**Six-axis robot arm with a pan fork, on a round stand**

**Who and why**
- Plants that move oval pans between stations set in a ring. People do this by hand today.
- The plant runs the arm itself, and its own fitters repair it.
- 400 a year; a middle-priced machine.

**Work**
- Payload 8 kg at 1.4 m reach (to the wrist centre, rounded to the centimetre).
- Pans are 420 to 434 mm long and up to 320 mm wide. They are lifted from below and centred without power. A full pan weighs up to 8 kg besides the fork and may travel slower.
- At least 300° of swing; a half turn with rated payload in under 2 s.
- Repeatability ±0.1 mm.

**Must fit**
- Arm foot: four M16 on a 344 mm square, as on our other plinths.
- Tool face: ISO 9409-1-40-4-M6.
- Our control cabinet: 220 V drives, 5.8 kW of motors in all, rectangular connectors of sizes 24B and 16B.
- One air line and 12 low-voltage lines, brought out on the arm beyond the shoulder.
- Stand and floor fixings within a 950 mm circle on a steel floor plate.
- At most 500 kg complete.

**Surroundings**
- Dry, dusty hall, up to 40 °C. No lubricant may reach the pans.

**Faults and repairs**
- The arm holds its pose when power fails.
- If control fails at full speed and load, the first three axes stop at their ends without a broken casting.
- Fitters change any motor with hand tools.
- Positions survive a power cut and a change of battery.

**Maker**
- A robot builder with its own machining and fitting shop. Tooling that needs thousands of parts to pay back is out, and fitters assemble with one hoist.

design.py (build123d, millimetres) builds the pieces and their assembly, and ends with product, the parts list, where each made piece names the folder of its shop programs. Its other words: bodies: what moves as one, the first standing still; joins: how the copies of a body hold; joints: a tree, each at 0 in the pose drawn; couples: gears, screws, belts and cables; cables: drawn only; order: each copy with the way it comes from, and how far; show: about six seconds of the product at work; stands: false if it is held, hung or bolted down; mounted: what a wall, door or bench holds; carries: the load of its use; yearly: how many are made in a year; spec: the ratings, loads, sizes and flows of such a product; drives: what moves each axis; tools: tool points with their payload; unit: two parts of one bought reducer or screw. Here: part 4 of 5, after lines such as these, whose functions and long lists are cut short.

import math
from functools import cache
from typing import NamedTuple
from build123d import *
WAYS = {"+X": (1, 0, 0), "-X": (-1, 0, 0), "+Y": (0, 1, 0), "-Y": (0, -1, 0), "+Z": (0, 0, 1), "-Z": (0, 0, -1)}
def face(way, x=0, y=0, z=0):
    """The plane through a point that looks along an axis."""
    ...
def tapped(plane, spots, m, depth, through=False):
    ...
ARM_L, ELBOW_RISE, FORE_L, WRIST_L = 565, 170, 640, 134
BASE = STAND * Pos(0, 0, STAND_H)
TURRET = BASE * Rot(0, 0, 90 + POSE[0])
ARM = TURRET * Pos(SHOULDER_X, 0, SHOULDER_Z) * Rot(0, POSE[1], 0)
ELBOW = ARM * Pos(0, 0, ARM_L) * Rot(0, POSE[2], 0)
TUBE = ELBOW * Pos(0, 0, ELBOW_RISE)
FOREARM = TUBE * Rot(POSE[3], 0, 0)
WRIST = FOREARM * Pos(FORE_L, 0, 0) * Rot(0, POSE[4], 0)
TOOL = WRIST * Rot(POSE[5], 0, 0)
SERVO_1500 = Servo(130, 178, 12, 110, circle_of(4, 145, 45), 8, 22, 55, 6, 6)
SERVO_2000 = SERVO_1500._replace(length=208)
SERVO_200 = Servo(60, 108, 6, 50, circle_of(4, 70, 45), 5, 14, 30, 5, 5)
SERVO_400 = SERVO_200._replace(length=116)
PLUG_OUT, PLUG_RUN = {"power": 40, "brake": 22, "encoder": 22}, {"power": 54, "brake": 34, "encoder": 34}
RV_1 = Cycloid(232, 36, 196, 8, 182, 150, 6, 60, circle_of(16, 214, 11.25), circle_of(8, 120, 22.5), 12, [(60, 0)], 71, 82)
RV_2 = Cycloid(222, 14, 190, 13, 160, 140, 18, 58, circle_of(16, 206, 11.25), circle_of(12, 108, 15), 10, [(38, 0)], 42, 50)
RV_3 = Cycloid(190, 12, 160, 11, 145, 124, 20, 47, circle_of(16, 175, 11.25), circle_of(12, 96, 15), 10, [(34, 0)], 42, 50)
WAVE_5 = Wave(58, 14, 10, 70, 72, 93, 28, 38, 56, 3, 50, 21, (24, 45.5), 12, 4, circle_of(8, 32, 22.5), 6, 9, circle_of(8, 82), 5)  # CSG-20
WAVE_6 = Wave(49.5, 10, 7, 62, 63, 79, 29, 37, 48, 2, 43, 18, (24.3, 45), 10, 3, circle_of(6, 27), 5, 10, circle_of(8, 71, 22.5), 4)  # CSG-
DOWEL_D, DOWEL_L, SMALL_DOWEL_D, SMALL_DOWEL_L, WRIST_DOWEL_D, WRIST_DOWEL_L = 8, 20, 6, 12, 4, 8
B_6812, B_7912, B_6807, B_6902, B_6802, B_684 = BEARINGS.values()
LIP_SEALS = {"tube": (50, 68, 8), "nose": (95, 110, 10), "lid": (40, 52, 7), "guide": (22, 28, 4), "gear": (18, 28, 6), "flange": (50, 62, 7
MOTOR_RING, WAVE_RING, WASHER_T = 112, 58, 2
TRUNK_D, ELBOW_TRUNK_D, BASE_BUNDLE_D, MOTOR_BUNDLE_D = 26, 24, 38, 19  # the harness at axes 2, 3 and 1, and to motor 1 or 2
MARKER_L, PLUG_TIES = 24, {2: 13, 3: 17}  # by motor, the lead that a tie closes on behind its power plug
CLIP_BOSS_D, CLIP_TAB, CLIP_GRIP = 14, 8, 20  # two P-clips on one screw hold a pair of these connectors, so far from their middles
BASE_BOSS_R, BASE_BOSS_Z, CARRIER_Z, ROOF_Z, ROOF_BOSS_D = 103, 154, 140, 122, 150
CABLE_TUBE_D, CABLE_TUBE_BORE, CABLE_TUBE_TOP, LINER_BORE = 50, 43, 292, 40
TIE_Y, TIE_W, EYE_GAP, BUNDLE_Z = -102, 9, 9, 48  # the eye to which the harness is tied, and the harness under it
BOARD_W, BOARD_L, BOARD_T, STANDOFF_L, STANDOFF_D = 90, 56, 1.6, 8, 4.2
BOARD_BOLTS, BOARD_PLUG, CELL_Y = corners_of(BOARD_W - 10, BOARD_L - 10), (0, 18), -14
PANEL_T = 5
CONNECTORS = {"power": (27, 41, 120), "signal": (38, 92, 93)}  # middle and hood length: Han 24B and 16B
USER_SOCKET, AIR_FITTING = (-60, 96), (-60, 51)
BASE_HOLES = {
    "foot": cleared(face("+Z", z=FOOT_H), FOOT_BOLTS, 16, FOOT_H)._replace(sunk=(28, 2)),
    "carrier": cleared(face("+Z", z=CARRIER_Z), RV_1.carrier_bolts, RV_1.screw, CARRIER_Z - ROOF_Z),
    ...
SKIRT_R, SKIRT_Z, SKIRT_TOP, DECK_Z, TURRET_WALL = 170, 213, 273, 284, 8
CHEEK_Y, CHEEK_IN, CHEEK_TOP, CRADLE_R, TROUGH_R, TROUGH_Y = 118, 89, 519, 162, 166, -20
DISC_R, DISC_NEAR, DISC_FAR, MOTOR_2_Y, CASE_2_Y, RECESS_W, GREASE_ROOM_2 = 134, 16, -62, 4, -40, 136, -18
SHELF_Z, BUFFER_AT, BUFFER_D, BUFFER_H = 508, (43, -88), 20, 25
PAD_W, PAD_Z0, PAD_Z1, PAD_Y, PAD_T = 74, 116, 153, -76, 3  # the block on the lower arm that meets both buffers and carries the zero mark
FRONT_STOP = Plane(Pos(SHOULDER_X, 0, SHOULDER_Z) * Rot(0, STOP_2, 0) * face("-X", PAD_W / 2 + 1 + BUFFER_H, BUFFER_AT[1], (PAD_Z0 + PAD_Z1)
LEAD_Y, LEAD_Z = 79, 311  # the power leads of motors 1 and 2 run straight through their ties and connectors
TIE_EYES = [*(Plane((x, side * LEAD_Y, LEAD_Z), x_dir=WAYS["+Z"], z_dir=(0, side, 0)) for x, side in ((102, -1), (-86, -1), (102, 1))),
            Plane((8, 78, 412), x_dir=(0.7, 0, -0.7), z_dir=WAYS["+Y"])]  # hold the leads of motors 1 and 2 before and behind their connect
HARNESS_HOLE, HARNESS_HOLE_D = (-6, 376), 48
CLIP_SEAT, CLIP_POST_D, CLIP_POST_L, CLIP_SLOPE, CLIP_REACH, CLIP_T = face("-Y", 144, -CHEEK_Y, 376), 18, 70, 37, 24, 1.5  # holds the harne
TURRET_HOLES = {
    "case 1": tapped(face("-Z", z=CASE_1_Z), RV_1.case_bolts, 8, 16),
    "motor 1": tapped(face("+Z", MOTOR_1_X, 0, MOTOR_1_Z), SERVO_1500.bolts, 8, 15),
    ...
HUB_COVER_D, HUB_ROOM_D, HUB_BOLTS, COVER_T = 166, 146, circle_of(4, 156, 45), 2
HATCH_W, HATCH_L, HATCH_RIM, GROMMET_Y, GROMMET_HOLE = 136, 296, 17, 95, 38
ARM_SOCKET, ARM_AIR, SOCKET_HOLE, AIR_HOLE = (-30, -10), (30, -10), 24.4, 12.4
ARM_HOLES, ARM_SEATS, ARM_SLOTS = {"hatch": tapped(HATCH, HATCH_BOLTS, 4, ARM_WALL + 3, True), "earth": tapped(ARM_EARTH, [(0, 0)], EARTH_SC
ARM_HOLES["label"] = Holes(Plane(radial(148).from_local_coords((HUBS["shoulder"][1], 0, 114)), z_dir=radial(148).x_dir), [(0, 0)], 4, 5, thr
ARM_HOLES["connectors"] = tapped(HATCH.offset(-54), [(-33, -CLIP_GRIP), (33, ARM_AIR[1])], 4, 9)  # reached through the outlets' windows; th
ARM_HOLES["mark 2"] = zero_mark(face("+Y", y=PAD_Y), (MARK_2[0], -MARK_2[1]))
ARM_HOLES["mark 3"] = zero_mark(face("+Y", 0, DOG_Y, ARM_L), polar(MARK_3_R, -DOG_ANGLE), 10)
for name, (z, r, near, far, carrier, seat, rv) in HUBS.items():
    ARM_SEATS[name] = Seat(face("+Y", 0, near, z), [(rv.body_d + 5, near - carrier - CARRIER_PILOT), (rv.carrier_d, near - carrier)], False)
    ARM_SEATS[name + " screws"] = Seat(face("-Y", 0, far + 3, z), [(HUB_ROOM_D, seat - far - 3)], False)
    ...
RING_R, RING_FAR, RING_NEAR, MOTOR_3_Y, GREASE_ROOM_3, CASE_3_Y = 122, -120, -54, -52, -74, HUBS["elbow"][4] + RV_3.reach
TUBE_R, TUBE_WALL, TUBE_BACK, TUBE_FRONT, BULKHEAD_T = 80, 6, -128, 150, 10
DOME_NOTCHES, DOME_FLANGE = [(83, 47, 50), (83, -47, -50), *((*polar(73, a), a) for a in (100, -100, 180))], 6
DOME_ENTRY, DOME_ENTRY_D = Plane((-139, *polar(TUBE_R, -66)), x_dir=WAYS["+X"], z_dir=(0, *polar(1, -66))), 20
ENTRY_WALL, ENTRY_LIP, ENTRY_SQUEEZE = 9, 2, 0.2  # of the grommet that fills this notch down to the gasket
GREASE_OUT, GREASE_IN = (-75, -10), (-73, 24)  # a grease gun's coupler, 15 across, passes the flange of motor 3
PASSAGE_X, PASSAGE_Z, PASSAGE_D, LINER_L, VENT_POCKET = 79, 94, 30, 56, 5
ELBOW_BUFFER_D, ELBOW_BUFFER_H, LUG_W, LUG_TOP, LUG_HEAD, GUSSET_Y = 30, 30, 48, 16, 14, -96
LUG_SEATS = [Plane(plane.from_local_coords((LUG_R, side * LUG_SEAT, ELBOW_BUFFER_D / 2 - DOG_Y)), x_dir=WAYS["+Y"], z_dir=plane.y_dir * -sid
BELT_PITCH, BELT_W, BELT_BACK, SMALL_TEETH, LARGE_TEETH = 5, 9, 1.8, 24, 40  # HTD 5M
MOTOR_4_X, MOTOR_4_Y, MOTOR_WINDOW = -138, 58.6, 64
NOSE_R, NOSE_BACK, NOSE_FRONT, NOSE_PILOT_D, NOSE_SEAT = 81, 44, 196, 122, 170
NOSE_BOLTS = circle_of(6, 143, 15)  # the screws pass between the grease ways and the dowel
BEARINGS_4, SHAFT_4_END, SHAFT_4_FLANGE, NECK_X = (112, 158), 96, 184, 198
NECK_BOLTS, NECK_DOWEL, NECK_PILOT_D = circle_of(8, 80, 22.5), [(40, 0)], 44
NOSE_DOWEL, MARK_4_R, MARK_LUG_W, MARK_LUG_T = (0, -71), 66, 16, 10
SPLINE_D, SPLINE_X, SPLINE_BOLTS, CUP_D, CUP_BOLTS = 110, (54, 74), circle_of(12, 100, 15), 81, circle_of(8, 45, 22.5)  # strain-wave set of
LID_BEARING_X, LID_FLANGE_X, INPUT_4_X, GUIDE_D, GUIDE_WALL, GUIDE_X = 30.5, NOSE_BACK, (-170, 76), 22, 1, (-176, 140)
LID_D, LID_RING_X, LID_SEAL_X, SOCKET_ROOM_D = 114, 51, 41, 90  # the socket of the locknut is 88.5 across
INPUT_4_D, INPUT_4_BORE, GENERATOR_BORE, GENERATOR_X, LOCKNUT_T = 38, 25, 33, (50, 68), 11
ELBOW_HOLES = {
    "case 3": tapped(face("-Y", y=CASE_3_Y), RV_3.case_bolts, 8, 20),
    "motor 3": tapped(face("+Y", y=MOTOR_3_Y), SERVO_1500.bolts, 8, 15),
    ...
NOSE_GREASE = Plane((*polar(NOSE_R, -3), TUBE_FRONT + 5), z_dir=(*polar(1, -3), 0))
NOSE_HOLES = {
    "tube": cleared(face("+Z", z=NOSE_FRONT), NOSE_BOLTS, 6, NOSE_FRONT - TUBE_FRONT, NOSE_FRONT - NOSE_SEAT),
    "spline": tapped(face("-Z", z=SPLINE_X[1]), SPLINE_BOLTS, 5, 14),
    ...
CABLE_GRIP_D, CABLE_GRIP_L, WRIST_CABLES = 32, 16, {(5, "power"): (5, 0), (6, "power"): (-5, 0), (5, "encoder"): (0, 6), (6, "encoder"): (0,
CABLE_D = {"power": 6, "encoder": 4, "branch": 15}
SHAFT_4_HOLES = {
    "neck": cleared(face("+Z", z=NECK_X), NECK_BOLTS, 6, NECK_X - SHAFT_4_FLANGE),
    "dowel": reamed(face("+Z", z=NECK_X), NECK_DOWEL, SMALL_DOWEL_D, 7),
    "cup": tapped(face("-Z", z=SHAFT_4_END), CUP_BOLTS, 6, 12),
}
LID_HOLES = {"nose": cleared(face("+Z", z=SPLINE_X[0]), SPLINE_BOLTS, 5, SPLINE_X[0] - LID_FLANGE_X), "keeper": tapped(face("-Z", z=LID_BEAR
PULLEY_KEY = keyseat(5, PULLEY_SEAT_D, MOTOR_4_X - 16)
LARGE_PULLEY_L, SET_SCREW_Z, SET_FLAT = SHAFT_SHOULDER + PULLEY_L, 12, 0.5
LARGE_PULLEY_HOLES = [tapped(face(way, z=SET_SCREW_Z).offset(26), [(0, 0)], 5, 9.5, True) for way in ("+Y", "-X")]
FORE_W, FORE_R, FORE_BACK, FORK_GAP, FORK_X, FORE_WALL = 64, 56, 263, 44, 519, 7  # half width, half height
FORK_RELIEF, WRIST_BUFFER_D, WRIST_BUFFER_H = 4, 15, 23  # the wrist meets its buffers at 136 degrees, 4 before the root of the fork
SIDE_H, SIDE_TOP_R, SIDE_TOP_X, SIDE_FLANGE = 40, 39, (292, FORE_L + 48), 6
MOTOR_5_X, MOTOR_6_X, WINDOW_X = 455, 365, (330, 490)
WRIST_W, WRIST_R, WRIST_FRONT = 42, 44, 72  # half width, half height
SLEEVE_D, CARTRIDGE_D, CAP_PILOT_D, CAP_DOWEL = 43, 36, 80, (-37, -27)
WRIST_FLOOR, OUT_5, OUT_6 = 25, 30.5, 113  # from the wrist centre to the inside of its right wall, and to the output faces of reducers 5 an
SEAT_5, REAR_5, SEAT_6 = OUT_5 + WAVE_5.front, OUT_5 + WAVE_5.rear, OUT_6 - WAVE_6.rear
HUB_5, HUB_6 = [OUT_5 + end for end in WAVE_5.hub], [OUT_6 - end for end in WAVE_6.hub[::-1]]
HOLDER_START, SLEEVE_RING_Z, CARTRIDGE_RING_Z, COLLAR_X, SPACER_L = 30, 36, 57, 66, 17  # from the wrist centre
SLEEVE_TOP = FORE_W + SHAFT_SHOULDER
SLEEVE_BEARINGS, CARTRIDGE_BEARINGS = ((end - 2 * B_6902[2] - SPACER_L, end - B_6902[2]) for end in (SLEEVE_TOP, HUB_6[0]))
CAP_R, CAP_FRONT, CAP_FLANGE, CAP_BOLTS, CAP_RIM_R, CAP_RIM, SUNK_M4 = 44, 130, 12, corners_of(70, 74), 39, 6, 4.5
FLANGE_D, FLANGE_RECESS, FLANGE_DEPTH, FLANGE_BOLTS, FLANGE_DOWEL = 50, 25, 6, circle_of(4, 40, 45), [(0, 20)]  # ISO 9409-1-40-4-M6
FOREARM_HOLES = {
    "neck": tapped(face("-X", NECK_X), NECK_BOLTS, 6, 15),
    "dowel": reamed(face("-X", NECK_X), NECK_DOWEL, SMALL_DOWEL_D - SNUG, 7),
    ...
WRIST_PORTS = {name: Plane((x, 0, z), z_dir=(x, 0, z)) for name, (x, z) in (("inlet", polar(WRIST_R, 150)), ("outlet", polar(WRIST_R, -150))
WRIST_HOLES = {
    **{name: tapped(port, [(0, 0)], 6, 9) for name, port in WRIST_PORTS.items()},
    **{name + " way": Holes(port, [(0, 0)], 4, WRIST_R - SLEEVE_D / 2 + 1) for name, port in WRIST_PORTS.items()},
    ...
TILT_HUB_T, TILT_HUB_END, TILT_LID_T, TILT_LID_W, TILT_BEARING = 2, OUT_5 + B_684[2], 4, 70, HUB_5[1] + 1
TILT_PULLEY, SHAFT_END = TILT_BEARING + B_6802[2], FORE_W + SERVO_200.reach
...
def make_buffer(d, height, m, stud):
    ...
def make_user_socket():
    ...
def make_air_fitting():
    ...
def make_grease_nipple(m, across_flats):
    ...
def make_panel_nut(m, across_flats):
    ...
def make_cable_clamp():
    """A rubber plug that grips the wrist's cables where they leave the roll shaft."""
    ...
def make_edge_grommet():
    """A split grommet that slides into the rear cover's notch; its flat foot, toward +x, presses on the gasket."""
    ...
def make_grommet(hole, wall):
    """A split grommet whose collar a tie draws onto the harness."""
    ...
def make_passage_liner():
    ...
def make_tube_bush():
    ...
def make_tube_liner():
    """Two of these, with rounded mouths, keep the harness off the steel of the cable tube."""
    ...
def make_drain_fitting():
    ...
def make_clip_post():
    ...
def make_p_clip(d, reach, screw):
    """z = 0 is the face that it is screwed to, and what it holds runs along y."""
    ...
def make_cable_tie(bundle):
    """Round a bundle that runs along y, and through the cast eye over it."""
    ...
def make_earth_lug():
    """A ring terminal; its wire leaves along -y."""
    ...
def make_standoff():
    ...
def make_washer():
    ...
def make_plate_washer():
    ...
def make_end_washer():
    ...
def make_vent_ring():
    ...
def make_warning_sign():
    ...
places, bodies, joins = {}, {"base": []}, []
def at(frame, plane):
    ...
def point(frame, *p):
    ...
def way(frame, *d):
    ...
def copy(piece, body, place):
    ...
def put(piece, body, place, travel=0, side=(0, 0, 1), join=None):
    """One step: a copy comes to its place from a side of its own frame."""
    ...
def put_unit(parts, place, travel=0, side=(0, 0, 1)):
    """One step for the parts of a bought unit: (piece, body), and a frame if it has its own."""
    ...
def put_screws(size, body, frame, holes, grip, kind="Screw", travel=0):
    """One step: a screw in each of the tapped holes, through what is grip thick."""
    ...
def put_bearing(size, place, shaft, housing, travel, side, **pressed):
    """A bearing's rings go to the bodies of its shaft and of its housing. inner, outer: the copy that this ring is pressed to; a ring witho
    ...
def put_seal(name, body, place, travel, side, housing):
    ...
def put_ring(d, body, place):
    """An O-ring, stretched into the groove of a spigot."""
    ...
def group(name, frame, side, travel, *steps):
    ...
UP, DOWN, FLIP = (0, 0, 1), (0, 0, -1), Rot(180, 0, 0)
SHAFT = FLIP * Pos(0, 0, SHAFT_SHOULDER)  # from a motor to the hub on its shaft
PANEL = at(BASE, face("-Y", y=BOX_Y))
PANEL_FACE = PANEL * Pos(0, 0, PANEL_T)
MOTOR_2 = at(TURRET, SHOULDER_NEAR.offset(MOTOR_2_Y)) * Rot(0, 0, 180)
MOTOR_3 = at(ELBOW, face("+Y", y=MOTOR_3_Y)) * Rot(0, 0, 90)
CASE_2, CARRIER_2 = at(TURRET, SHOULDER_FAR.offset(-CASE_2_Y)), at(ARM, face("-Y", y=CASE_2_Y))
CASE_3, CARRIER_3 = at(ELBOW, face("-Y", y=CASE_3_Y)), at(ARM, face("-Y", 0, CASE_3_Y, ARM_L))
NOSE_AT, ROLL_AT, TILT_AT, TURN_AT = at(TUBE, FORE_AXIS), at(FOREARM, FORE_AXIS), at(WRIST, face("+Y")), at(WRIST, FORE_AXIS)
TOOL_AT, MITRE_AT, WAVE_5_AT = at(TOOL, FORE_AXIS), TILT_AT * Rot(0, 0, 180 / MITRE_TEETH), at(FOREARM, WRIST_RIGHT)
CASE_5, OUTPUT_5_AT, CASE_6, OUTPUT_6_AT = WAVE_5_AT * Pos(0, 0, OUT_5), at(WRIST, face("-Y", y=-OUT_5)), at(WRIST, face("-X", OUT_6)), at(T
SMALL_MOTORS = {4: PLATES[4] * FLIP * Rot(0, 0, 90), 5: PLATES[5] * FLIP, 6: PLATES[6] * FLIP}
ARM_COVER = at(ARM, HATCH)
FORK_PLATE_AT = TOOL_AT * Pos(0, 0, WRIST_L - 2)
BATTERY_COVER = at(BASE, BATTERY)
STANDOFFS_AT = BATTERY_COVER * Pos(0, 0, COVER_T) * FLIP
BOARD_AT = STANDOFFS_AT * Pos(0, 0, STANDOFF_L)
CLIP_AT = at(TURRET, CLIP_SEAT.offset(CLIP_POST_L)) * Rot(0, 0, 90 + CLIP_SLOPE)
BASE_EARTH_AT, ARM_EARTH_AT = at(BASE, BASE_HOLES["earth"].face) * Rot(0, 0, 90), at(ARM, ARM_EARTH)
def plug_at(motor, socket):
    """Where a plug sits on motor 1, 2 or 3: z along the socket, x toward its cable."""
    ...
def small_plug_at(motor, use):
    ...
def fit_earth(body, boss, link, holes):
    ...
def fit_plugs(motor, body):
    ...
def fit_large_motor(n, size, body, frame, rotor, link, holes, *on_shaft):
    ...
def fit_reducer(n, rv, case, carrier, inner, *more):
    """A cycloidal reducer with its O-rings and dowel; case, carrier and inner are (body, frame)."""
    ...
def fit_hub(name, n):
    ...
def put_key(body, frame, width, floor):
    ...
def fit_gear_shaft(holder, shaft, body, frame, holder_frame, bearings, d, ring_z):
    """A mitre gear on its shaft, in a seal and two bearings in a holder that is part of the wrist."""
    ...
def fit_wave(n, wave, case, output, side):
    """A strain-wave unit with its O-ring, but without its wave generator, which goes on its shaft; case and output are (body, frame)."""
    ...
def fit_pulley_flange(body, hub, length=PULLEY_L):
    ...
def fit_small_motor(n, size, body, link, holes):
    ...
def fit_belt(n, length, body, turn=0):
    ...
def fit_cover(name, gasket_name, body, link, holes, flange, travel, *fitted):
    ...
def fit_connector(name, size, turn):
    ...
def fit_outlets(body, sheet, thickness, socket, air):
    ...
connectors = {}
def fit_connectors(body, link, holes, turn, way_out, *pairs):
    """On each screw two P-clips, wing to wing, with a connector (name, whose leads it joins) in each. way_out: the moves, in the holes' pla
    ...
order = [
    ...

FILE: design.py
    put("Shoulder buffer", "turret", TURRET * Pos(*BUFFER_AT, SHELF_Z), 14), put("Shoulder buffer", "turret", at(TURRET, FRONT_STOP), 14),
    put("Turret grommet", "turret", at(TURRET, face("-Y", HARNESS_HOLE[0], TURRET_WALL - CHEEK_Y, HARNESS_HOLE[1])), 14),
    *fit_reducer(2, RV_2, ("turret", CASE_2), ("arm", CARRIER_2), ("rotor 2", CASE_2 * Rot(0, 0, 180))),
    put_screws("M8x30", "turret", TURRET, TURRET_HOLES["case 2"], RV_2.flange_t),
    *fit_large_motor(2, "2 kW", "turret", MOTOR_2, MOTOR_2, TURRET, TURRET_HOLES["motor 2"]),
    # The input gears of reducers 2 and 3 are screwed to their motors on the bench, and come and go with them
    put_screws("M6x25", "rotor 2", MOTOR_2, shaft_end(SERVO_2000), 10),
    put("Warning sign", "turret", at(TURRET, face("+Y", 40, CHEEK_Y, 370)), 10, join=("Turret-1", "glue")),
    *group("lower arm", ARM, (0, -1, 0), 80,
           put("Lower arm", "arm", ARM),
           *fit_earth("arm", ARM_EARTH_AT, ARM, ARM_HOLES["earth"]),
           put("Stop pad", "arm", at(ARM, face("-Y", y=PAD_Y + PAD_T)), 10, DOWN, ("Lower arm-1", "glue"))),
    *fit_hub("shoulder", 2),
    *group("elbow", ELBOW, (0, 1, 0), 50,
           put("Elbow housing", "elbow", ELBOW), put("Dowel 6x12", "elbow", NOSE_AT * Pos(*NOSE_DOWEL, TUBE_FRONT - SMALL_DOWEL_L / 2), 10, join=("Elbow housing-1", "press")),
           *(put("Elbow buffer", "elbow", at(ELBOW, seat), 14) for seat in LUG_SEATS),
           put("Passage liner", "elbow", at(ELBOW, face("+Y", PASSAGE_X, RING_FAR + 2, PASSAGE_Z)), 65, DOWN, ("Elbow housing-1", "press")),
           put("Warning sign", "elbow", at(ELBOW, face("+Y", 81, RING_NEAR)) * Rot(0, 0, 90), 10, join=("Elbow housing-1", "glue")),
           *fit_reducer(3, RV_3, ("elbow", CASE_3), ("arm", CARRIER_3), ("rotor 3", MOTOR_3 * FLIP * Pos(0, 0, MOTOR_3_Y - CASE_3_Y))),
           put_screws("M8x30", "elbow", ELBOW, ELBOW_HOLES["case 3"], RV_3.flange_t),
           put_screws("M8x8", "elbow", ELBOW, ELBOW_HOLES["grease"]._replace(spots=[GREASE_OUT]), 0, "Grease plug"),
           put("Grease nipple", "elbow", at(ELBOW, ELBOW_HOLES["grease"].face) * Pos(*GREASE_IN), 10),
           *fit_large_motor(3, "1.5 kW", "elbow", MOTOR_3, MOTOR_3, ELBOW, ELBOW_HOLES["motor 3"]),
           put_screws("M6x25", "rotor 3", MOTOR_3, shaft_end(SERVO_1500), 10)),
    *fit_hub("elbow", 3),
    *group("forearm", TUBE, (1, 0, 0), 360,
           put("Forearm", "forearm", FOREARM),
           *(put("Wrist buffer", "forearm", at(FOREARM, FOREARM_HOLES["buffers"].face) * Pos(*p), 10) for p in FOREARM_HOLES["buffers"].spots),
           put("Dowel 6x12", "forearm", ROLL_AT * Pos(*NECK_DOWEL[0], NECK_X - 6), 10, DOWN, ("Forearm-1", "press")),
           *group("roll shaft", ROLL_AT, DOWN, 20, put("Roll shaft", "forearm", ROLL_AT),
                  put("Cable clamp", "forearm", ROLL_AT * Pos(0, 0, NECK_X + 3 - CABLE_GRIP_L), 20, join=("Roll shaft-1", "press"))),
           put_screws("M6x25", "forearm", FOREARM, FOREARM_HOLES["neck"], NECK_X - SHAFT_4_FLANGE),
           # On the bench both bearings go into the warm nose by their outer rings, with the spacer between them, centred on a mandrel.
           # A sleeve on the rear inner ring then presses the whole onto the roll shaft: the force goes through the spacer, and none through the balls.
           *group("nose", NOSE_AT, DOWN, 110,
                  put("Nose", "elbow", NOSE_AT),
                  put_bearing("7912", NOSE_AT * Pos(0, 0, BEARINGS_4[1]), "forearm", "elbow", 45, UP, inner="Roll shaft-1", outer="Nose-1"), put("Roll spacer", "forearm", ROLL_AT, 120, DOWN),
                  put_bearing("7912", NOSE_AT * Pos(0, 0, BEARINGS_4[0]), "forearm", "elbow", 90, DOWN, inner="Roll shaft-1", outer="Nose-1"),
                  put_screws("M6x6", "elbow", NOSE_AT, NOSE_HOLES["cross"], -0.3, "Grease plug"),
                  put_seal("nose", "elbow", NOSE_AT * Pos(0, 0, NOSE_FRONT - LIP_SEALS["nose"][2]), 15, UP, "Nose-1")),
           put("Locknut", "forearm", ROLL_AT * Pos(0, 0, BEARINGS_4[0]), 75, DOWN),
           put_unit([("Circular spline", "elbow", NOSE_AT), ("Flexspline", "forearm")], ROLL_AT, 60, DOWN),
           put_screws("M6x16", "forearm", ROLL_AT, SHAFT_4_HOLES["cup"], 6),
           # Everything is pressed onto the input shaft on the bench, with its other end on the press's table.
           *group("input shaft", NOSE_AT, DOWN, 40, put("Input shaft", "input 4", ROLL_AT),
                  put_bearing("6807", NOSE_AT * Pos(0, 0, MOTOR_4_X), "input 4", "elbow", 45, DOWN, inner="Input shaft-1"),
                  put("Bearing keeper", "elbow", at(NOSE_AT, LID_HOLES["keeper"].face), 55, DOWN),
                  put_bearing("6807", NOSE_AT * Pos(0, 0, LID_BEARING_X), "input 4", "elbow", 50, UP, inner="Input shaft-1"), put("Seal track", "input 4", ROLL_AT, 45, join=("Input shaft-1", "press")),
                  *group("lid", NOSE_AT, UP, 50, put("Reducer lid", "elbow", NOSE_AT), put_ring(LID_D, "elbow", NOSE_AT * Pos(0, 0, LID_RING_X)),
                         put_seal("lid", "elbow", NOSE_AT * Pos(0, 0, LID_SEAL_X + LIP_SEALS["lid"][2]) * FLIP, 20, DOWN, "Reducer lid-1")),
                  put_screws("M4x8", "elbow", NOSE_AT, LID_HOLES["keeper"], COVER_T, "Button screw"),
                  put("Wave generator", "input 4", ROLL_AT, 30, join=("Input shaft-1", "press")),
                  put("Circlip 33", "input 4", ROLL_AT * Pos(0, 0, GENERATOR_X[1]), 12, join=("Input shaft-1", "snap")),
                  put_seal("guide", "input 4", ROLL_AT * Pos(0, 0, INPUT_4_X[1]) * FLIP, 8, DOWN, "Input shaft-1")),
           put_screws("M5x40", "elbow", NOSE_AT, NOSE_HOLES["spline"], SPLINE_X[1] - LID_FLANGE_X),
           put("Guide tube", "forearm", ROLL_AT, 320, DOWN, ("Roll shaft-1", "glue")), put("Tube bush", "forearm", ROLL_AT * Pos(0, 0, GUIDE_X[0]), 12, DOWN, ("Guide tube-1", "press"))),
    # Each screw of the nose comes in from the side, beside the forearm's neck, and then goes down its counterbore.
    *({"put": [copy("Screw M6x35", "elbow", NOSE_AT * Pos(x, y, NOSE_SEAT))], "path": [point(Rot(*NOSE_AT.orientation), *move) for move in ((0, 0, NOSE_FRONT - NOSE_SEAT + 37), (x, y, 0))]} for x, y in NOSE_BOLTS),
    put("Nose nipple", "elbow", at(NOSE_AT, NOSE_GREASE), 10), put_screws("M6x6", "elbow", NOSE_AT, NOSE_HOLES["outlet"], 0.5, "Grease plug"),
    *fit_small_motor(4, "400 W", "elbow", ELBOW, ELBOW_HOLES["plate"]),
    put_key("input 4", ROLL_AT, 5, PULLEY_KEY), put("Large pulley", "input 4", LARGE_PULLEY_AT := at(FOREARM, face("-X", MOTOR_4_X)), 45),

    *(put_screws("M5x8", "input 4", LARGE_PULLEY_AT, holes, B_6807[0] / 2 - SET_FLAT + 8 - 26, "Set screw", 90) for holes in LARGE_PULLEY_HOLES),
    fit_belt(4, 280, "elbow", 180), *fit_pulley_flange("rotor 4", SMALL_MOTORS[4] * SHAFT),
    *group("wrist", WRIST, (1, 0, 0), 130, put("Wrist body", "wrist", WRIST), *(put_screws("M6x6", "wrist", WRIST, WRIST_HOLES[port], -0.3, "Grease plug") for port in WRIST_PORTS),
           put("Dowel 4x8", "wrist", TURN_AT * Pos(*CAP_DOWEL, WRIST_FRONT - WRIST_DOWEL_L / 2), 10, join=("Wrist body-1", "press"))),
    *fit_wave(5, WAVE_5, ("forearm", CASE_5), ("wrist", OUTPUT_5_AT), UP),
    put_screws("M5x20", "forearm", FOREARM, FOREARM_HOLES["reducer"]._replace(spots=[p for p in WAVE_5.case_bolts if p not in TILT_LID_HOLES.spots]), REAR_5 - SEAT_5),
    put("Tilt hub", "wrist", at(WRIST, face("-Y")), 105, DOWN), put_screws("M6x16", "wrist", OUTPUT_5_AT, output_holes(WAVE_5), OUT_5 - WRIST_FLOOR + TILT_HUB_T),
    *group("tilt shaft", WAVE_5_AT, UP, 45, put("Tilt shaft", "input 5", WAVE_5_AT),
           put_bearing("6802", WAVE_5_AT * Pos(0, 0, TILT_BEARING), "input 5", "forearm", 20, UP, inner="Tilt shaft-1"),
           put_bearing("684", CASE_5, "input 5", "wrist", 8, DOWN, inner="Tilt shaft-1"),
           *(put_key("input 5", WAVE_5_AT, *key) for key in TILT_KEYS), put("Reducer 5 input", "input 5", CASE_5, 50, DOWN),
           put("Circlip 12", "input 5", WAVE_5_AT * Pos(0, 0, HUB_5[0]) * FLIP, 28, join=("Tilt shaft-1", "snap"))),
    put("Tilt lid", "forearm", WAVE_5_AT, 30), put_screws("M5x25", "forearm", FOREARM, FOREARM_HOLES["reducer"]._replace(spots=TILT_LID_HOLES.spots), REAR_5 - SEAT_5 + TILT_LID_T),
    *group("cartridge", TURN_AT, UP, 80, *fit_gear_shaft("Bearing cartridge", "Wrist spindle", "input 6", TURN_AT, TURN_AT, CARTRIDGE_BEARINGS, CARTRIDGE_D, CARTRIDGE_RING_Z),
           put_key("input 6", TURN_AT, *SPINDLE_KEYS[1]), put("Reducer 6 input", "input 6", CASE_6, 25, DOWN),
           put("End washer", "input 6", TURN_AT * Pos(0, 0, HUB_6[1]), 5), put_screws("M4x10", "input 6", TURN_AT, SPINDLE_HOLE, HUB_6[1] + END_WASHER_T - SPINDLE_END)),
    *group("sleeve", TILT_AT, UP, 60, *fit_gear_shaft("Wrist sleeve", "Gear shaft", "mitre shaft", MITRE_AT, TILT_AT, SLEEVE_BEARINGS, SLEEVE_D, SLEEVE_RING_Z), put_key("mitre shaft", MITRE_AT, *GEAR_KEYS[1]),
           put_bearing("6812", TILT_AT * Pos(0, 0, FORE_W - B_6812[2]), "wrist", "forearm", 55, DOWN, inner="Wrist sleeve-1")),
    put_screws("M4x40", "wrist", WRIST, WRIST_HOLES["sleeve"], SLEEVE_TOP - WRIST_W),
    *fit_wave(6, WAVE_6, ("wrist", CASE_6), ("tool", OUTPUT_6_AT), DOWN),
    put_screws("M4x16", "wrist", WRIST, WRIST_HOLES["reducer"], WAVE_6.rear - WAVE_6.front),
    *group("cap", TURN_AT, UP, 60, put("Wrist cap", "wrist", TURN_AT), put_seal("flange", "wrist", TURN_AT * Pos(0, 0, WRIST_FRONT + CAP_SEAT.steps[2][1] - LIP_SEALS["flange"][2]), 55, DOWN, "Wrist cap-1")),
    put_screws("M4x16", "wrist", WRIST, WRIST_HOLES["cap"], CAP_FLANGE - SUNK_M4, "Cover screw"),
    put("Vent ring", "wrist", at(TURN_AT, CAP_HOLES["vent"].face), 5), put_screws("M4x5", "wrist", TURN_AT, CAP_HOLES["vent"], VENT_RING_T, "Button screw"),
    put("Output hub", "tool", TOOL_AT, 25), put_screws("M5x12", "tool", OUTPUT_6_AT, output_holes(WAVE_6), FLANGE_BACK - OUT_6 - HUB_SUNK[1]),
    put_screws("M6x6", "tool", TOOL_AT, OUTPUT_HUB_HOLES["grease"], 0, "Grease plug"),
    put("Tool flange", "tool", TOOL_AT, 16), put_screws("M4x12", "tool", TOOL_AT, OUTPUT_HUB_HOLES["flange"], WRIST_L - FLANGE_BACK - SUNK_M4),
    put("Short pulley", "input 5", PULLEY_5 := WAVE_5_AT * Pos(0, 0, TILT_PULLEY), 20),
    put("Small pulley", "mitre shaft", PULLEY_6 := MITRE_AT * Pos(0, 0, SLEEVE_TOP), 30),
    *fit_small_motor(5, "200 W", "forearm", FOREARM, FOREARM_HOLES["plate 5"]),
    fit_belt(5, 490, "forearm"), *fit_pulley_flange("rotor 5", SMALL_MOTORS[5] * SHAFT), *fit_pulley_flange("input 5", PULLEY_5, SHORT_PULLEY_L),
    *fit_small_motor(6, "200 W", "forearm", FOREARM, FOREARM_HOLES["plate 6"]),
    fit_belt(6, 670, "forearm"), *fit_pulley_flange("rotor 6", SMALL_MOTORS[6] * SHAFT), *fit_pulley_flange("mitre shaft", PULLEY_6),
    *fit_cover("Side cover", "Side gasket", "forearm", FOREARM, FOREARM_HOLES["left cover"], SIDE_FLANGE, 45),
    *fit_cover("Side cover", "Side gasket", "forearm", FOREARM, FOREARM_HOLES["right cover"], SIDE_FLANGE, 45),
    *fit_cover("Rear cover", "Rear gasket", "elbow", ELBOW, ELBOW_HOLES["dome"], DOME_FLANGE, 60, put("Edge grommet", "elbow", at(TUBE, DOME_ENTRY), 25, (1, 0, 0), ("Rear cover-1", "press"))),
    *fit_connectors("arm", ARM, ARM_HOLES["connectors"], 0, lambda x, y: [(0, 0, 2), (0, -GROMMET_Y - y, 0), (-x, 0, 0), (0, 0, 70)],
                    [("Power connector", (3, "power")), ("Wrist power connector", ("wrist", "power"))], [("Wrist signal connector", ("wrist", "encoder")), ("Encoder connector", (3, "encoder"))]),
    *group("arm cover", ARM_COVER, UP, 25, put("Arm cover", "arm", ARM_COVER), *fit_outlets("arm", ARM_COVER, COVER_T, ARM_SOCKET, ARM_AIR),
           *(put("Arm grommet", "arm", ARM_COVER * Pos(0, y), 8) for y in (-GROMMET_Y, GROMMET_Y))),
    put_screws("M4x8", "arm", ARM, ARM_HOLES["hatch"], COVER_T, "Button screw"),
    put("Clip post", "turret", at(TURRET, CLIP_SEAT), 10), put("Harness clip", "turret", CLIP_AT, 10), put_screws("M6x80", "turret", TURRET, TURRET_HOLES["clip"], CLIP_POST_L + CLIP_T),
    put("Cable tie", "base", BASE * Pos(0, TIE_Y, BUNDLE_Z), join=("Base-1", "linked")) | {"in_place": "tied"},
    *(put("Lead tie", "turret", at(TURRET, eye), join=("Turret-1", "linked")) | {"in_place": "tied"} for eye in TIE_EYES),
    *group("battery", BATTERY_COVER, UP, 40, put("Battery cover", "base", BATTERY_COVER),
           *(put("Standoff", "base", STANDOFFS_AT * Pos(*p), 10, DOWN, ("Battery cover-1", "press")) for p in BOARD_BOLTS),
           put("Battery board", "base", BOARD_AT, 10), put_screws("M3x6", "base", BOARD_AT, tapped(face("+Z"), BOARD_BOLTS, 3, STANDOFF_L), BOARD_T)),
    put_screws("M4x8", "base", BASE, BASE_HOLES["battery"], COVER_T, "Button screw"),
    *fit_plugs(1, "turret"), *fit_plugs(2, "turret"), *fit_plugs(3, "elbow"),
    *group("panel", PANEL, UP, 25, put("Panel", "base", PANEL), *fit_outlets("base", PANEL, PANEL_T, USER_SOCKET, AIR_FITTING)),
    put_screws("M4x12", "base", BASE, BASE_HOLES["panel"], PANEL_T, "Button screw"),
    *fit_connector("power", "24B", 22), *fit_connector("signal", "16B", 5),
    *group("fork", TOOL_AT, UP, 20, put("Fork plate", "tool", FORK_PLATE_AT), put("Dowel 6x12", "tool", TOOL_AT * Pos(*FLANGE_DOWEL[0], WRIST_L - 6), 10, DOWN, ("Fork plate-1", "press")),
           put("Fork", "tool", TOOL * Pos(WRIST_L - 2, 0, FORK_Z - FORK_T), 10, DOWN),
           put_screws("M8x25", "tool", FORK_PLATE_AT, FORK_PLATE_HOLES["fork"], FORK_T - 9)),
    put_screws("M6x25", "tool", TOOL_AT, FLANGE_HOLES["tool"], FORK_BAR - 2 - 7),
]


def lead(d, *legs, finish="black rubber"):
    """A cable through legs of (body, frame, point, heading)."""
    return {"d": d, "finish": finish, "through": [[body, point(frame, *p), way(frame, *heading)] for body, frame, p, heading in legs]}


def on(body, frame, *spots):
    return [(body, frame, p, heading) for p, heading in spots]


def into_plug(motor, socket, body):
    return body, plug_at(motor, socket), (PLUG_RUN[socket] - 2, 0, PLUG_OUT[socket]), (-1, 0, 0)


def from_panel(x, z, depth=14):
    return "base", PANEL_FACE, (x, z, -depth), DOWN


def tied(x, z):
    return "base", BASE, (x, TIE_Y, BUNDLE_Z + z), Y


def up_the_tube(x, y):
    """Through the base and the hollow axis 1, so far off the axis. All the length between the tie in the base and the next one on the turret takes the twist."""
    return [("base", TURRET, (x, y, ROOF_Z - 6), UP), ("turret", TURRET, (x, y, CABLE_TUBE_TOP + 2), UP)]


def straight(length, body, frame, middle, heading):
    half = Vector(heading).normalized() * length / 2
    return on(body, frame, *((tuple(Vector(middle) + half * end), heading) for end in (-1, 1)))


def into_small_motor(n, use):
    return "elbow" if n == 4 else "forearm", small_plug_at(n, use), (0, 0, SMALL_PLUG_L - 2), DOWN


def through_axis_4(n, use):
    """From the rear cover through the guide tube, whose length takes the twist, to the clamp in the roll shaft and on to motor 5 or 6."""
    y, z = WRIST_CABLES[n, use]
    beyond = [((330, 22 + z, -37), X), ((390, 28 + z, -36), (1, 0, 0.1))] * (n == 5)
    return [*on("elbow", TUBE, ((-168, 21 + y / 3, -43 + z / 3), (-0.95, -0.2, 0.2)), ((-203, 8 + y, -21 + z / 2), (-0.1, -0.35, 0.95))), ("elbow", FOREARM, (GUIDE_X[0] - 3, y, z), X),
            *on("forearm", FOREARM, ((GUIDE_X[1], y, z), X), ((NECK_X - CABLE_GRIP_L / 2, y, z), X), ((NECK_X + 30, y, z), X), *beyond), into_small_motor(n, use)]


def over_deck(n, use, side):
    """Through a connector of motor 1 or 2; the thin encoder lead swings inward to its own, and out again ahead of motor 1."""
    swing = on("turret", TURRET, ((85, side * 60, 308), (0.1, -side, -0.15)), ((-55, side * 60, 314), (-0.45, side * 0.85, 0.25)))
    return [swing[0], *JOINT[n, use], swing[1]] if use == "encoder" else JOINT[n, use]


def to_motor_4(use):
    y, z, end = {"power": (24, -48, -59), "encoder": (29, -52, -54)}[use]
    return [*on("elbow", TUBE, ((TUBE_BACK + 4, y, -46), X), ((end, y + 6, z), X)), into_small_motor(4, use)]


X, Y, BACK_Y = (WAYS[w] for w in ("+X", "+Y", "-Y"))
POWER_X, POWER_Z, _ = CONNECTORS["power"]
SIGNAL_X, SIGNAL_Z, _ = CONNECTORS["signal"]
TIE_1, TAIL_1, TIE_2, TAIL_2 = (("turret", at(TURRET, eye), (0, 0, 0), heading) for eye, heading in zip(TIE_EYES, (Y, Y, BACK_Y, BACK_Y)))
FORK_2, FORK_3 = ("turret", TURRET, (52, 96, 492), (0.1, 0.84, 0.54)), ("elbow", ELBOW, (-104, 21, -117), (0.9, 0.35, -0.3))
JOINT = {leads: straight(length, body, place, (0, 0, 0), UP if body == "arm" else DOWN) for leads, (length, body, place) in connectors.items()}
MARKERS = [("Cable marker", "turret", TURRET, (80, 110, 497), (0.7, 0.7, 0.05)), ("Cable marker", "elbow", ELBOW, (-64, 52, -104), (0.8, 0.4, 0.4)), ("Branch marker", "elbow", ELBOW, (-160, 43, 60), (0.1, 0.55, 0.83))]
MARKER_2, MARKER_3, MARKER_BRANCH = (straight(MARKER_L, *marker[1:]) for marker in MARKERS)
order += [put(name, body, frame * Plane(p, z_dir=heading).location) | {"in_place": "threaded"} for name, body, frame, p, heading in MARKERS]
order += [put(f"Plug tie {n}", body, at(plug_at(n, "power"), face("+X", PLUG_RUN["power"] + 1, 0, PLUG_OUT["power"]))) | {"in_place": "tied"} for n, body in zip(PLUG_TIES, ("turret", "elbow"))]

# The harness is made up on the bench in four parts that meet at in-line connectors: the trunk, from the panel up to the turret and into the lower arm; a tail for motor 1 and
# for motor 2; and the elbow's part. The leads are drawn in with their crimped contacts, which are then clipped into the connectors.
# A large motor takes 6 poles of its power connector and 7 of its encoder connector; the three small ones take 18 and 21 poles of the wrist's two. The screens go by the shells.
# Each lead is of loose, greased ETFE cores in a braid (six of 0.75 mm2 make 6 across), which bear the twist of 400 degrees a metre in axis 1 and of 500 in axis 4.
# Leads that share a way lie side by side in a soft sleeve; they are drawn on its middle line
BOW_1, BOW_2 = ([tied(-10 * side, -8), *up_the_tube(7, 10 * side), *on("turret", TURRET, ((100, 9 * side, 358), X), ((143, 44 * side, 334), (0, side, -0.67)))] for side in (-1, 1))
WAY_1 = {use: [*BOW_1, TIE_1, *over_deck(1, use, -1), TAIL_1, ("turret", TURRET, (-146, -77, 350), (-1, 0, 0.6))] for use in ("power", "encoder")}
WAY_2 = {use: [*BOW_2, TIE_2, *over_deck(2, use, 1), *on("turret", TURRET, ((-79, LEAD_Y, 352), UP), ((-38, LEAD_Y, 393), X)), TAIL_2, ("turret", TURRET, (42, 78, 460), (0.32, 0, 0.95))] for use in WAY_1}
BEND = 3 * TRUNK_D + 2  # the trunk's least radius; it crosses axis 2 in a free bow
LOOP_2 = [*on("turret", TURRET, ((HARNESS_HOLE[0], -CHEEK_Y - 4, HARNESS_HOLE[1]), BACK_Y), ((HARNESS_HOLE[0] + BEND, -CHEEK_Y - 4 - BEND, HARNESS_HOLE[1]), X)),
          ("turret", CLIP_AT, (CLIP_REACH, 0, TRUNK_D / 2 + CLIP_T), BACK_Y),
          *on("arm", ARM_COVER, ((30, -GROMMET_Y - BEND + 6, BEND + 4), (-0.4, 1, 0)), ((0, -GROMMET_Y, 4), DOWN))]
LOOP_3 = [("arm", ARM_COVER, (0, GROMMET_Y, 4), UP), ("arm", ARM, (39, -355, 475), (0.2, -0.07, 1)),
          *on("elbow", ELBOW, ((65, -228, 115), (0.52, 0.82, -0.26)), ((PASSAGE_X, -150, PASSAGE_Z), Y), ((PASSAGE_X, RING_FAR + 2 + LINER_L, PASSAGE_Z), Y))]
WAY_ARM = [tied(0, 6), *up_the_tube(-11, -2), *LOOP_2]
UNDER_TUBE = [LOOP_3[-1], *on("elbow", ELBOW, ((28, -8, 77), (-1, 0.35, 0)), ((-45, 9, 78), (-1, -0.05, -0.2)))]
ARC_3 = [*on("elbow", ELBOW, ((-98, -4, 53), (-0.7, -0.2, -0.7)), ((-136, -12, -14), (-0.25, 0, -1)), ((-135, 0, -78), (0.35, 0.3, -0.9))), FORK_3]
BRANCH = [("elbow", ELBOW, (-124, 0, 46), (-0.95, 0.15, -0.25)), *MARKER_BRANCH, *on("elbow", at(TUBE, DOME_ENTRY), ((0, 0, ENTRY_LIP), DOWN), ((0, 0, -ENTRY_WALL - ENTRY_LIP), DOWN))]
WAY_3, WAY_DOME = ({use: [*WAY_ARM, *JOINT[key, use], *LOOP_3[:-1], *UNDER_TUBE, *end] for use in WAY_1} for key, end in ((3, ARC_3), ("wrist", BRANCH)))
START = {"power": from_panel(POWER_X, POWER_Z), "encoder": from_panel(SIGNAL_X - 8, SIGNAL_Z)}

# The cabinet is left out; its rails reach the robot by the two Han connectors.
#   motors    220 V three-phase from six fused servo drivers, by Han 24B (16 A a pole, two poles a phase for motor 2); the drivers limit each peak to the reducer's:
#             motors 1 and 3, 7.5 A (13 and 11 peak), motor 2, 10 A (21 peak) on 4 x 2.5 mm2; motor 4, 2.8 A (8.3 peak), motors 5 and 6, 1.6 A (2.9 and 3.1 peak) on 4 x 0.75 mm2
#   earth     from the earth contact of Han 24B, which bonds the panel: a core to each motor, and through its flange to its link; 4 mm2 to a screw of its own in the base and in the lower arm
#   brakes    24 V, 4 A from the cabinet's supply, one relay output each, by Han 24B: 0.9 A for motors 1 to 3 on leads of their own, 0.3 A for 4 to 6 in their power cables; they close without current
#   encoders  5 V, 0.2 A each from its driver, with one RS-485 pair and the motor's thermal protector, by Han 16B on screened pairs
#   battery   3.6 V, 0.2 mA from the board in the base, joined to each encoder's cable behind Han 16B; the cell is changed with the 5 V on
#   user      12 poles of 24 V, 2 A and one air line of 6 bar, from the panel to the arm cover
#   stop      the cabinet's and the pendant's buttons open two contactors ahead of the drivers, and the brake relays
cables = [
    # motor 1: power, brake, encoder
    lead(13, from_panel(POWER_X + 30, POWER_Z), *WAY_1["power"], ("turret", TURRET, (-197, -91, 367), (-1, -0.05, 0.03)), into_plug(1, "power", "turret")),
    lead(5, from_panel(POWER_X + 44, POWER_Z), *WAY_1["power"], ("turret", TURRET, (-196, -72, 384), (-0.9, 0.2, 0.4)), into_plug(1, "brake", "turret")),
    lead(5, from_panel(SIGNAL_X + 12, SIGNAL_Z), *WAY_1["encoder"], ("turret", TURRET, (-184, -62, 392), (-0.35, 0.5, 0.8)), into_plug(1, "encoder", "turret")),
    # motor 2
    lead(13, from_panel(POWER_X - 30, POWER_Z), *WAY_2["power"], FORK_2, into_plug(2, "power", "turret")),
    lead(5, from_panel(POWER_X - 44, POWER_Z), *WAY_2["power"], FORK_2, into_plug(2, "brake", "turret")),
    lead(5, from_panel(SIGNAL_X - 28, SIGNAL_Z), *WAY_2["encoder"], ("turret", TURRET, (60, 88, 486), (0.55, 0.55, 0.6)), *MARKER_2, into_plug(2, "encoder", "turret")),
    # motor 3, at the end of the trunk
    lead(13, START["power"], *WAY_3["power"], into_plug(3, "power", "elbow")),
    lead(5, from_panel(POWER_X + 16, POWER_Z), *WAY_3["power"], *MARKER_3, into_plug(3, "brake", "elbow")),
    lead(5, START["encoder"], *WAY_3["encoder"], ("elbow", ELBOW, (-78, 82, -92), (0.3, 0.85, 0.4)), into_plug(3, "encoder", "elbow")),
    # motors 4, 5 and 6
    *(lead(CABLE_D[use], START[use], *WAY_DOME[use], *to_motor_4(use)) for use in START),
    *(lead(CABLE_D[use], START[use], *WAY_DOME[use], *through_axis_4(n, use)) for n, use in WRIST_CABLES),
    # the sleeves: the free loops of axes 2 and 3, the arc round motor 3, and the branch into the rear cover
    lead(TRUNK_D, *LOOP_2), lead(ELBOW_TRUNK_D, *LOOP_3), lead(17, *UNDER_TUBE, *ARC_3, into_plug(3, "power", "elbow")), lead(CABLE_D["branch"], UNDER_TUBE[-1], *BRANCH),
    # protective earth of the base and of the lower arm, which have no motor
    lead(4, from_panel(POWER_X - 52, POWER_Z), ("base", BASE, (-14, -238, 62), (0, 0, 1)), ("base", BASE_EARTH_AT, (0, -17, 2.6), Y), finish="green plastic"),
    lead(4, START["power"], tied(-15, 8), *WAY_ARM[1:], *on("arm", ARM_COVER, ((-32, -56, -42), (-0.1, 1, 0)), ((-33, 56, -37), (0, 1, 0.1)), ((-24, 84, -14), (0, 1, 0.9))), ("arm", ARM_EARTH_AT, (0, -17, 2.6), Y), finish="green plastic"),
    # the grease drain of axis 1
    lead(8, ("base", DRAIN_IN, (0, 0, 8), UP), ("base", DRAIN_OUT, (0, 0, 8), DOWN), finish="white plastic"),
    # user lines and battery
    lead(7, from_panel(*USER_SOCKET, 16), *WAY_ARM, ("arm", ARM_COVER, (-32, -56, -30), (-0.1, 1, -0.2)), ("arm", ARM_COVER, (*ARM_SOCKET, COVER_T - 16), UP)),
    lead(6, from_panel(*AIR_FITTING, 16), *WAY_ARM, ("arm", ARM_COVER, (29, -56, -28), (0.1, 1, -0.2)), ("arm", ARM_COVER, (*ARM_AIR, COVER_T - 16), UP), finish="blue plastic"),
    lead(5, ("base", BOARD_AT, (*BOARD_PLUG, BOARD_T + 6), UP), *on("base", BASE, ((-40, 120, 36), (-0.5, -1, -0.4)), ((20, 60, 26), (1, -0.3, 0)), ((70, -40, 40), BACK_Y), ((66, -190, 78), BACK_Y)), ("base", PANEL_FACE, (SIGNAL_X + 30, SIGNAL_Z, -14), UP)),
]


def copies(name, piece):
    return [place * piece for place in places[name]]


if __name__ == "__main__":
    assembly = Compound(children=[
        *copies("Stand plate", make_stand_plate()),  # Stand plate
        *copies("Clamp", make_clamp()),  # Clamp
        *copies("Screw M14x25", make_screw("ISO4762 M14x25")),  # Screw M14x25
        *copies("Floor screw M14x20", make_screw("ISO4762 M14x20")),  # Floor screw M14x20
        *copies("Base", make_base()),  # Base
        *copies("Cable tube", make_cable_tube()),  # Cable tube
        *copies("Stop block", make_stop_block()),  # Stop block
        *copies("Stop cushion", make_stop_cushion()),  # Stop cushion
        *copies("Screw M10x45", make_screw("ISO4762 M10x45")),  # Screw M10x45
        *copies("Drain fitting", make_drain_fitting()),  # Drain fitting
        *copies("Tube liner", make_tube_liner()),  # Tube liner
        *copies("Screw M8x50", make_screw("ISO4762 M8x50")),  # Screw M8x50
        *copies("Earth lug", make_earth_lug()),  # Earth lug
        *copies("Button screw M5x10", make_screw("ISO7380 M5x10")),  # Button screw M5x10
        *copies("Turret", make_turret()),  # Turret
        *copies("Stop pin", make_stop_pin()),  # Stop pin
        *copies("Set screw M6x12", make_screw("ISO4026 M6x12")),  # Set screw M6x12

        *copies("Lip seal 50x68", make_lip_seal("tube")),  # Lip seal 50x68
        *copies("Bearing 6812 inner ring", make_bearing_ring("6812", outer=False)),  # Bearing 6812 inner ring
        *copies("Bearing 6812 outer ring", make_bearing_ring("6812", outer=True)),  # Bearing 6812 outer ring
        *copies("Centre gear", make_centre_gear()),  # Centre gear
        *copies("Screw M6x30", make_screw("ISO4762 M6x30")),  # Screw M6x30
        *copies("Reducer 1 case", make_cycloid_case(RV_1)),  # Reducer 1 case
        *copies("Reducer 1 carrier", make_cycloid_carrier(RV_1)),  # Reducer 1 carrier
        *copies("Reducer 1 input", make_input_sleeve()),  # Reducer 1 input
        *copies("O-ring 193", make_o_ring(193)),  # O-ring 193
        *copies("O-ring 82", make_o_ring(82)),  # O-ring 82
        *copies("Dowel 8x20", make_dowel(DOWEL_D, DOWEL_L)),  # Dowel 8x20
        *copies("Screw M12x35", make_screw("ISO4762 M12x35")),  # Screw M12x35
        *copies("Screw M16x45", make_screw("ISO4762 M16x45")),  # Screw M16x45
        *copies("Pinion", make_pinion()),  # Pinion
        *copies("Pinion washer", make_pinion_washer()),  # Pinion washer
        *copies("Screw M6x20", make_screw("ISO4762 M6x20")),  # Screw M6x20
        *copies("Servo 1.5 kW case", make_large_servo(SERVO_1500)),  # Servo 1.5 kW case
        *copies("Servo 1.5 kW rotor", make_rotor(SERVO_1500)),  # Servo 1.5 kW rotor
        *copies("O-ring 112", make_o_ring(MOTOR_RING)),  # O-ring 112
        *copies("Screw M8x25", make_screw("ISO4762 M8x25")),  # Screw M8x25
        *copies("Grease plug M8x8", make_screw("ISO4026 M8x8")),  # Grease plug M8x8
        *copies("Grease plug M10x10", make_screw("ISO4026 M10x10")),  # Grease plug M10x10
        *copies("Shoulder buffer", make_buffer(BUFFER_D, BUFFER_H, 6, 10)),  # Shoulder buffer
        *copies("Turret grommet", make_grommet(HARNESS_HOLE_D, TURRET_WALL)),  # Turret grommet
        *copies("Reducer 2 case", make_cycloid_case(RV_2)),  # Reducer 2 case
        *copies("Reducer 2 carrier", make_cycloid_carrier(RV_2)),  # Reducer 2 carrier
        *copies("Reducer 2 input", make_input_gear(RV_2, MOTOR_2_Y - CASE_2_Y)),  # Reducer 2 input
        *copies("O-ring 187", make_o_ring(187)),  # O-ring 187
        *copies("O-ring 50", make_o_ring(50)),  # O-ring 50
        *copies("Screw M8x30", make_screw("ISO4762 M8x30")),  # Screw M8x30
        *copies("Servo 2 kW case", make_large_servo(SERVO_2000)),  # Servo 2 kW case
        *copies("Servo 2 kW rotor", make_rotor(SERVO_2000)),  # Servo 2 kW rotor
        *copies("Screw M6x25", make_screw("ISO4762 M6x25")),  # Screw M6x25
        *copies("Lower arm", make_lower_arm()),  # Lower arm
        *copies("Stop pad", make_stop_pad()),  # Stop pad
        *copies("Washer", make_washer()),  # Washer
        *copies("Screw M10x35", make_screw("ISO4762 M10x35")),  # Screw M10x35
        *copies("Hub cover", make_hub_cover()),  # Hub cover
        *copies("Button screw M4x8", make_screw("ISO7380 M4x8")),  # Button screw M4x8
        *copies("Elbow housing", make_elbow_housing()),  # Elbow housing
        *copies("Elbow buffer", make_buffer(ELBOW_BUFFER_D, ELBOW_BUFFER_H, 8, 12)),  # Elbow buffer
        *copies("Passage liner", make_passage_liner()),  # Passage liner
        *copies("Reducer 3 case", make_cycloid_case(RV_3)),  # Reducer 3 case
        *copies("Reducer 3 carrier", make_cycloid_carrier(RV_3)),  # Reducer 3 carrier
        *copies("Reducer 3 input", make_input_gear(RV_3, MOTOR_3_Y - CASE_3_Y)),  # Reducer 3 input
        *copies("O-ring 157", make_o_ring(157)),  # O-ring 157
        *copies("Grease nipple", make_grease_nipple(8, 10)),  # Grease nipple
        *copies("Nose nipple", make_grease_nipple(6, 7)),  # Nose nipple
        *copies("Screw M10x30", make_screw("ISO4762 M10x30")),  # Screw M10x30
        *copies("Forearm", make_forearm()),  # Forearm
        *copies("Wrist buffer", make_buffer(WRIST_BUFFER_D, WRIST_BUFFER_H, 4, 6)),  # Wrist buffer
        *copies("Dowel 6x12", make_dowel(SMALL_DOWEL_D, SMALL_DOWEL_L)),  # Dowel 6x12
        *copies("Roll shaft", make_roll_shaft()),  # Roll shaft
        *copies("Cable clamp", make_cable_clamp()),  # Cable clamp
        *copies("Nose", make_nose()),  # Nose
        *copies("Bearing 7912 inner ring", make_bearing_ring("7912", outer=False)),  # Bearing 7912 inner ring
        *copies("Bearing 7912 outer ring", make_bearing_ring("7912", outer=True)),  # Bearing 7912 outer ring
        *copies("Roll spacer", make_roll_spacer()),  # Roll spacer
        *copies("Lip seal 95x110", make_lip_seal("nose")),  # Lip seal 95x110
        *copies("Locknut", make_locknut()),  # Locknut
        *copies("Circular spline", make_circular_spline()),  # Circular spline
        *copies("Flexspline", make_flexspline()),  # Flexspline
        *copies("Screw M6x16", make_screw("ISO4762 M6x16")),  # Screw M6x16
        *copies("Reducer lid", make_reducer_lid()),  # Reducer lid
        *copies("Bearing 6807 inner ring", make_bearing_ring("6807", outer=False)),  # Bearing 6807 inner ring
        *copies("Bearing 6807 outer ring", make_bearing_ring("6807", outer=True)),  # Bearing 6807 outer ring
        *copies("O-ring 111", make_o_ring(ring_root(LID_D))),  # O-ring 111
        *copies("Seal track", make_seal_track()),  # Seal track
        *copies("Lip seal 40x52", make_lip_seal("lid")),  # Lip seal 40x52
        *copies("Lip seal 22x28", make_lip_seal("guide")),  # Lip seal 22x28
        *copies("Input shaft", make_input_shaft()),  # Input shaft
        *copies("Wave generator", make_wave_generator()),  # Wave generator
        *copies("Circlip 33", make_circlip(GENERATOR_BORE)),  # Circlip 33
        *copies("Screw M5x40", make_screw("ISO4762 M5x40")),  # Screw M5x40
        *copies("Guide tube", make_guide_tube()),  # Guide tube
        *copies("Tube bush", make_tube_bush()),  # Tube bush
        *copies("Screw M6x35", make_screw("ISO4762 M6x35")),  # Screw M6x35
        *copies("Grease plug M6x6", make_screw("ISO4026 M6x6")),  # Grease plug M6x6
        *copies("Bearing keeper", make_bearing_keeper()),  # Bearing keeper
        *copies("Small plug", make_small_plug("encoder")),  # Small plug
        *copies("Small power plug", make_small_plug("power")),  # Small power plug
        *copies("Servo 400 W case", make_small_servo(SERVO_400)),  # Servo 400 W case
        *copies("Servo 400 W rotor", make_rotor(SERVO_400)),  # Servo 400 W rotor
        *copies("Motor plate", make_motor_plate()),  # Motor plate
        *copies("Screw M5x12", make_screw("ISO4762 M5x12")),  # Screw M5x12
        *copies("Small pulley", make_small_pulley()),  # Small pulley
        *copies("Plate washer", make_plate_washer()),  # Plate washer
        *copies("Screw M5x16", make_screw("ISO4762 M5x16")),  # Screw M5x16
        *copies("Large pulley", make_large_pulley()),  # Large pulley
        *copies("Set screw M5x8", make_screw("ISO4026 M5x8")),  # Set screw M5x8
        *copies("Belt 280", make_belt(LARGE_TEETH, MOTOR_4_Y)),  # Belt 280
        *copies("Pulley flange", make_pulley_flange()),  # Pulley flange
        *copies("Wrist body", make_wrist_body()),  # Wrist body
        *copies("Reducer 5 case", make_wave_case(WAVE_5)),  # Reducer 5 case
        *copies("Reducer 5 output", make_wave_output(WAVE_5)),  # Reducer 5 output
        *copies("Reducer 5 input", make_wave_input(WAVE_5)),  # Reducer 5 input
        *copies("O-ring 58", make_o_ring(WAVE_RING)),  # O-ring 58
        *copies("Screw M5x20", make_screw("ISO4762 M5x20")),  # Screw M5x20
        *copies("Tilt hub", make_tilt_hub()),  # Tilt hub
        *copies("Tilt shaft", make_tilt_shaft()),  # Tilt shaft
        *copies("Bearing 6802 inner ring", make_bearing_ring("6802", outer=False)),  # Bearing 6802 inner ring
        *copies("Bearing 6802 outer ring", make_bearing_ring("6802", outer=True)),  # Bearing 6802 outer ring
        *copies("Bearing 684 inner ring", make_bearing_ring("684", outer=False)),  # Bearing 684 inner ring
        *copies("Bearing 684 outer ring", make_bearing_ring("684", outer=True)),  # Bearing 684 outer ring
        *copies("Key 4x10", make_key(4)),  # Key 4x10
        *copies("Circlip 12", make_circlip(WAVE_5.bore)),  # Circlip 12
        *copies("Tilt lid", make_tilt_lid()),  # Tilt lid
        *copies("Screw M5x25", make_screw("ISO4762 M5x25")),  # Screw M5x25
        *copies("Short pulley", make_short_pulley()),  # Short pulley
        *copies("Dowel 4x8", make_dowel(WRIST_DOWEL_D, WRIST_DOWEL_L)),  # Dowel 4x8
        *copies("Screw M4x16", make_screw("ISO4762 M4x16")),  # Screw M4x16
        *copies("Bearing 6902 inner ring", make_bearing_ring("6902", outer=False)),  # Bearing 6902 inner ring
        *copies("Bearing 6902 outer ring", make_bearing_ring("6902", outer=True)),  # Bearing 6902 outer ring
        *copies("Bearing cartridge", make_bearing_cartridge()),  # Bearing cartridge
        *copies("Gear shaft", make_gear_shaft()),  # Gear shaft
        *copies("Wrist spindle", make_wrist_spindle()),  # Wrist spindle
        *copies("Bearing spacer", make_bearing_spacer()),  # Bearing spacer
        *copies("Mitre gear", make_mitre_gear()),  # Mitre gear
        *copies("Set screw M4x5", make_screw("ISO4026 M4x5")),  # Set screw M4x5
        *copies("Key 5x16", make_key(5)),  # Key 5x16
        *copies("Key 3x10", make_key(3)),  # Key 3x10
        *copies("O-ring 33", make_o_ring(ring_root(CARTRIDGE_D))),  # O-ring 33
        *copies("O-ring 40", make_o_ring(ring_root(SLEEVE_D))),  # O-ring 40
        *copies("Lip seal 18x28", make_lip_seal("gear")),  # Lip seal 18x28
        *copies("Wrist sleeve", make_wrist_sleeve()),  # Wrist sleeve
        *copies("Screw M4x40", make_screw("ISO4762 M4x40")),  # Screw M4x40
        *copies("Reducer 6 case", make_wave_case(WAVE_6)),  # Reducer 6 case
        *copies("Reducer 6 output", make_wave_output(WAVE_6)),  # Reducer 6 output
        *copies("Reducer 6 input", make_wave_input(WAVE_6)),  # Reducer 6 input
        *copies("End washer", make_end_washer()),  # End washer
        *copies("Output hub", make_output_hub()),  # Output hub
        *copies("Tool flange", make_tool_flange()),  # Tool flange
        *copies("Screw M4x12", make_screw("ISO4762 M4x12")),  # Screw M4x12
        *copies("Wrist cap", make_wrist_cap()),  # Wrist cap
        *copies("Lip seal 50x62", make_lip_seal("flange")),  # Lip seal 50x62
        *copies("Vent ring", make_vent_ring()),  # Vent ring
        *copies("Warning sign", make_warning_sign()),  # Warning sign
        *copies("Button screw M4x5", make_screw("ISO7380 M4x5")),  # Button screw M4x5
        *copies("Servo 200 W case", make_small_servo(SERVO_200)),  # Servo 200 W case
        *copies("Servo 200 W rotor", make_rotor(SERVO_200)),  # Servo 200 W rotor
        *copies("Belt 490", make_belt(SMALL_TEETH, FORE_L - MOTOR_5_X)),  # Belt 490
        *copies("Belt 670", make_belt(SMALL_TEETH, FORE_L - MOTOR_6_X)),  # Belt 670
        *copies("Side gasket", make_side_gasket()),  # Side gasket
        *copies("Side cover", make_side_cover()),  # Side cover
        *copies("Cover screw M4x16", make_screw("ISO4762 M4x16")),  # Cover screw M4x16
        *copies("Rear gasket", make_rear_gasket()),  # Rear gasket
        *copies("Rear cover", make_rear_cover()),  # Rear cover
        *copies("Edge grommet", make_edge_grommet()),  # Edge grommet
        *copies("Arm cover", make_arm_cover()),  # Arm cover
        *copies("User socket", make_user_socket()),  # User socket
        *copies("Socket nut", make_panel_nut(24, 30)),  # Socket nut
        *copies("Air fitting", make_air_fitting()),  # Air fitting
        *copies("Fitting nut", make_panel_nut(12, 17)),  # Fitting nut
        *copies("Arm grommet", make_grommet(GROMMET_HOLE, COVER_T)),  # Arm grommet
        *copies("Clip post", make_clip_post()),  # Clip post
        *copies("Harness clip", make_p_clip(TRUNK_D, CLIP_REACH, 6)),  # Harness clip
        *copies("Connector clip 28", make_p_clip(28, 14 + CLIP_TAB, 4)),  # Connector clip 28
        *copies("Connector clip 16", make_p_clip(16, 8 + CLIP_TAB, 4)),  # Connector clip 16
        *copies("Screw M6x80", make_screw("ISO4762 M6x80")),  # Screw M6x80
        *copies("Cable tie", make_cable_tie(BASE_BUNDLE_D)),  # Cable tie
        *copies("Lead tie", make_cable_tie(MOTOR_BUNDLE_D)),  # Lead tie
        *copies("Battery cover", make_battery_cover()),  # Battery cover
        *copies("Standoff", make_standoff()),  # Standoff
        *copies("Battery board", make_battery_board()),  # Battery board
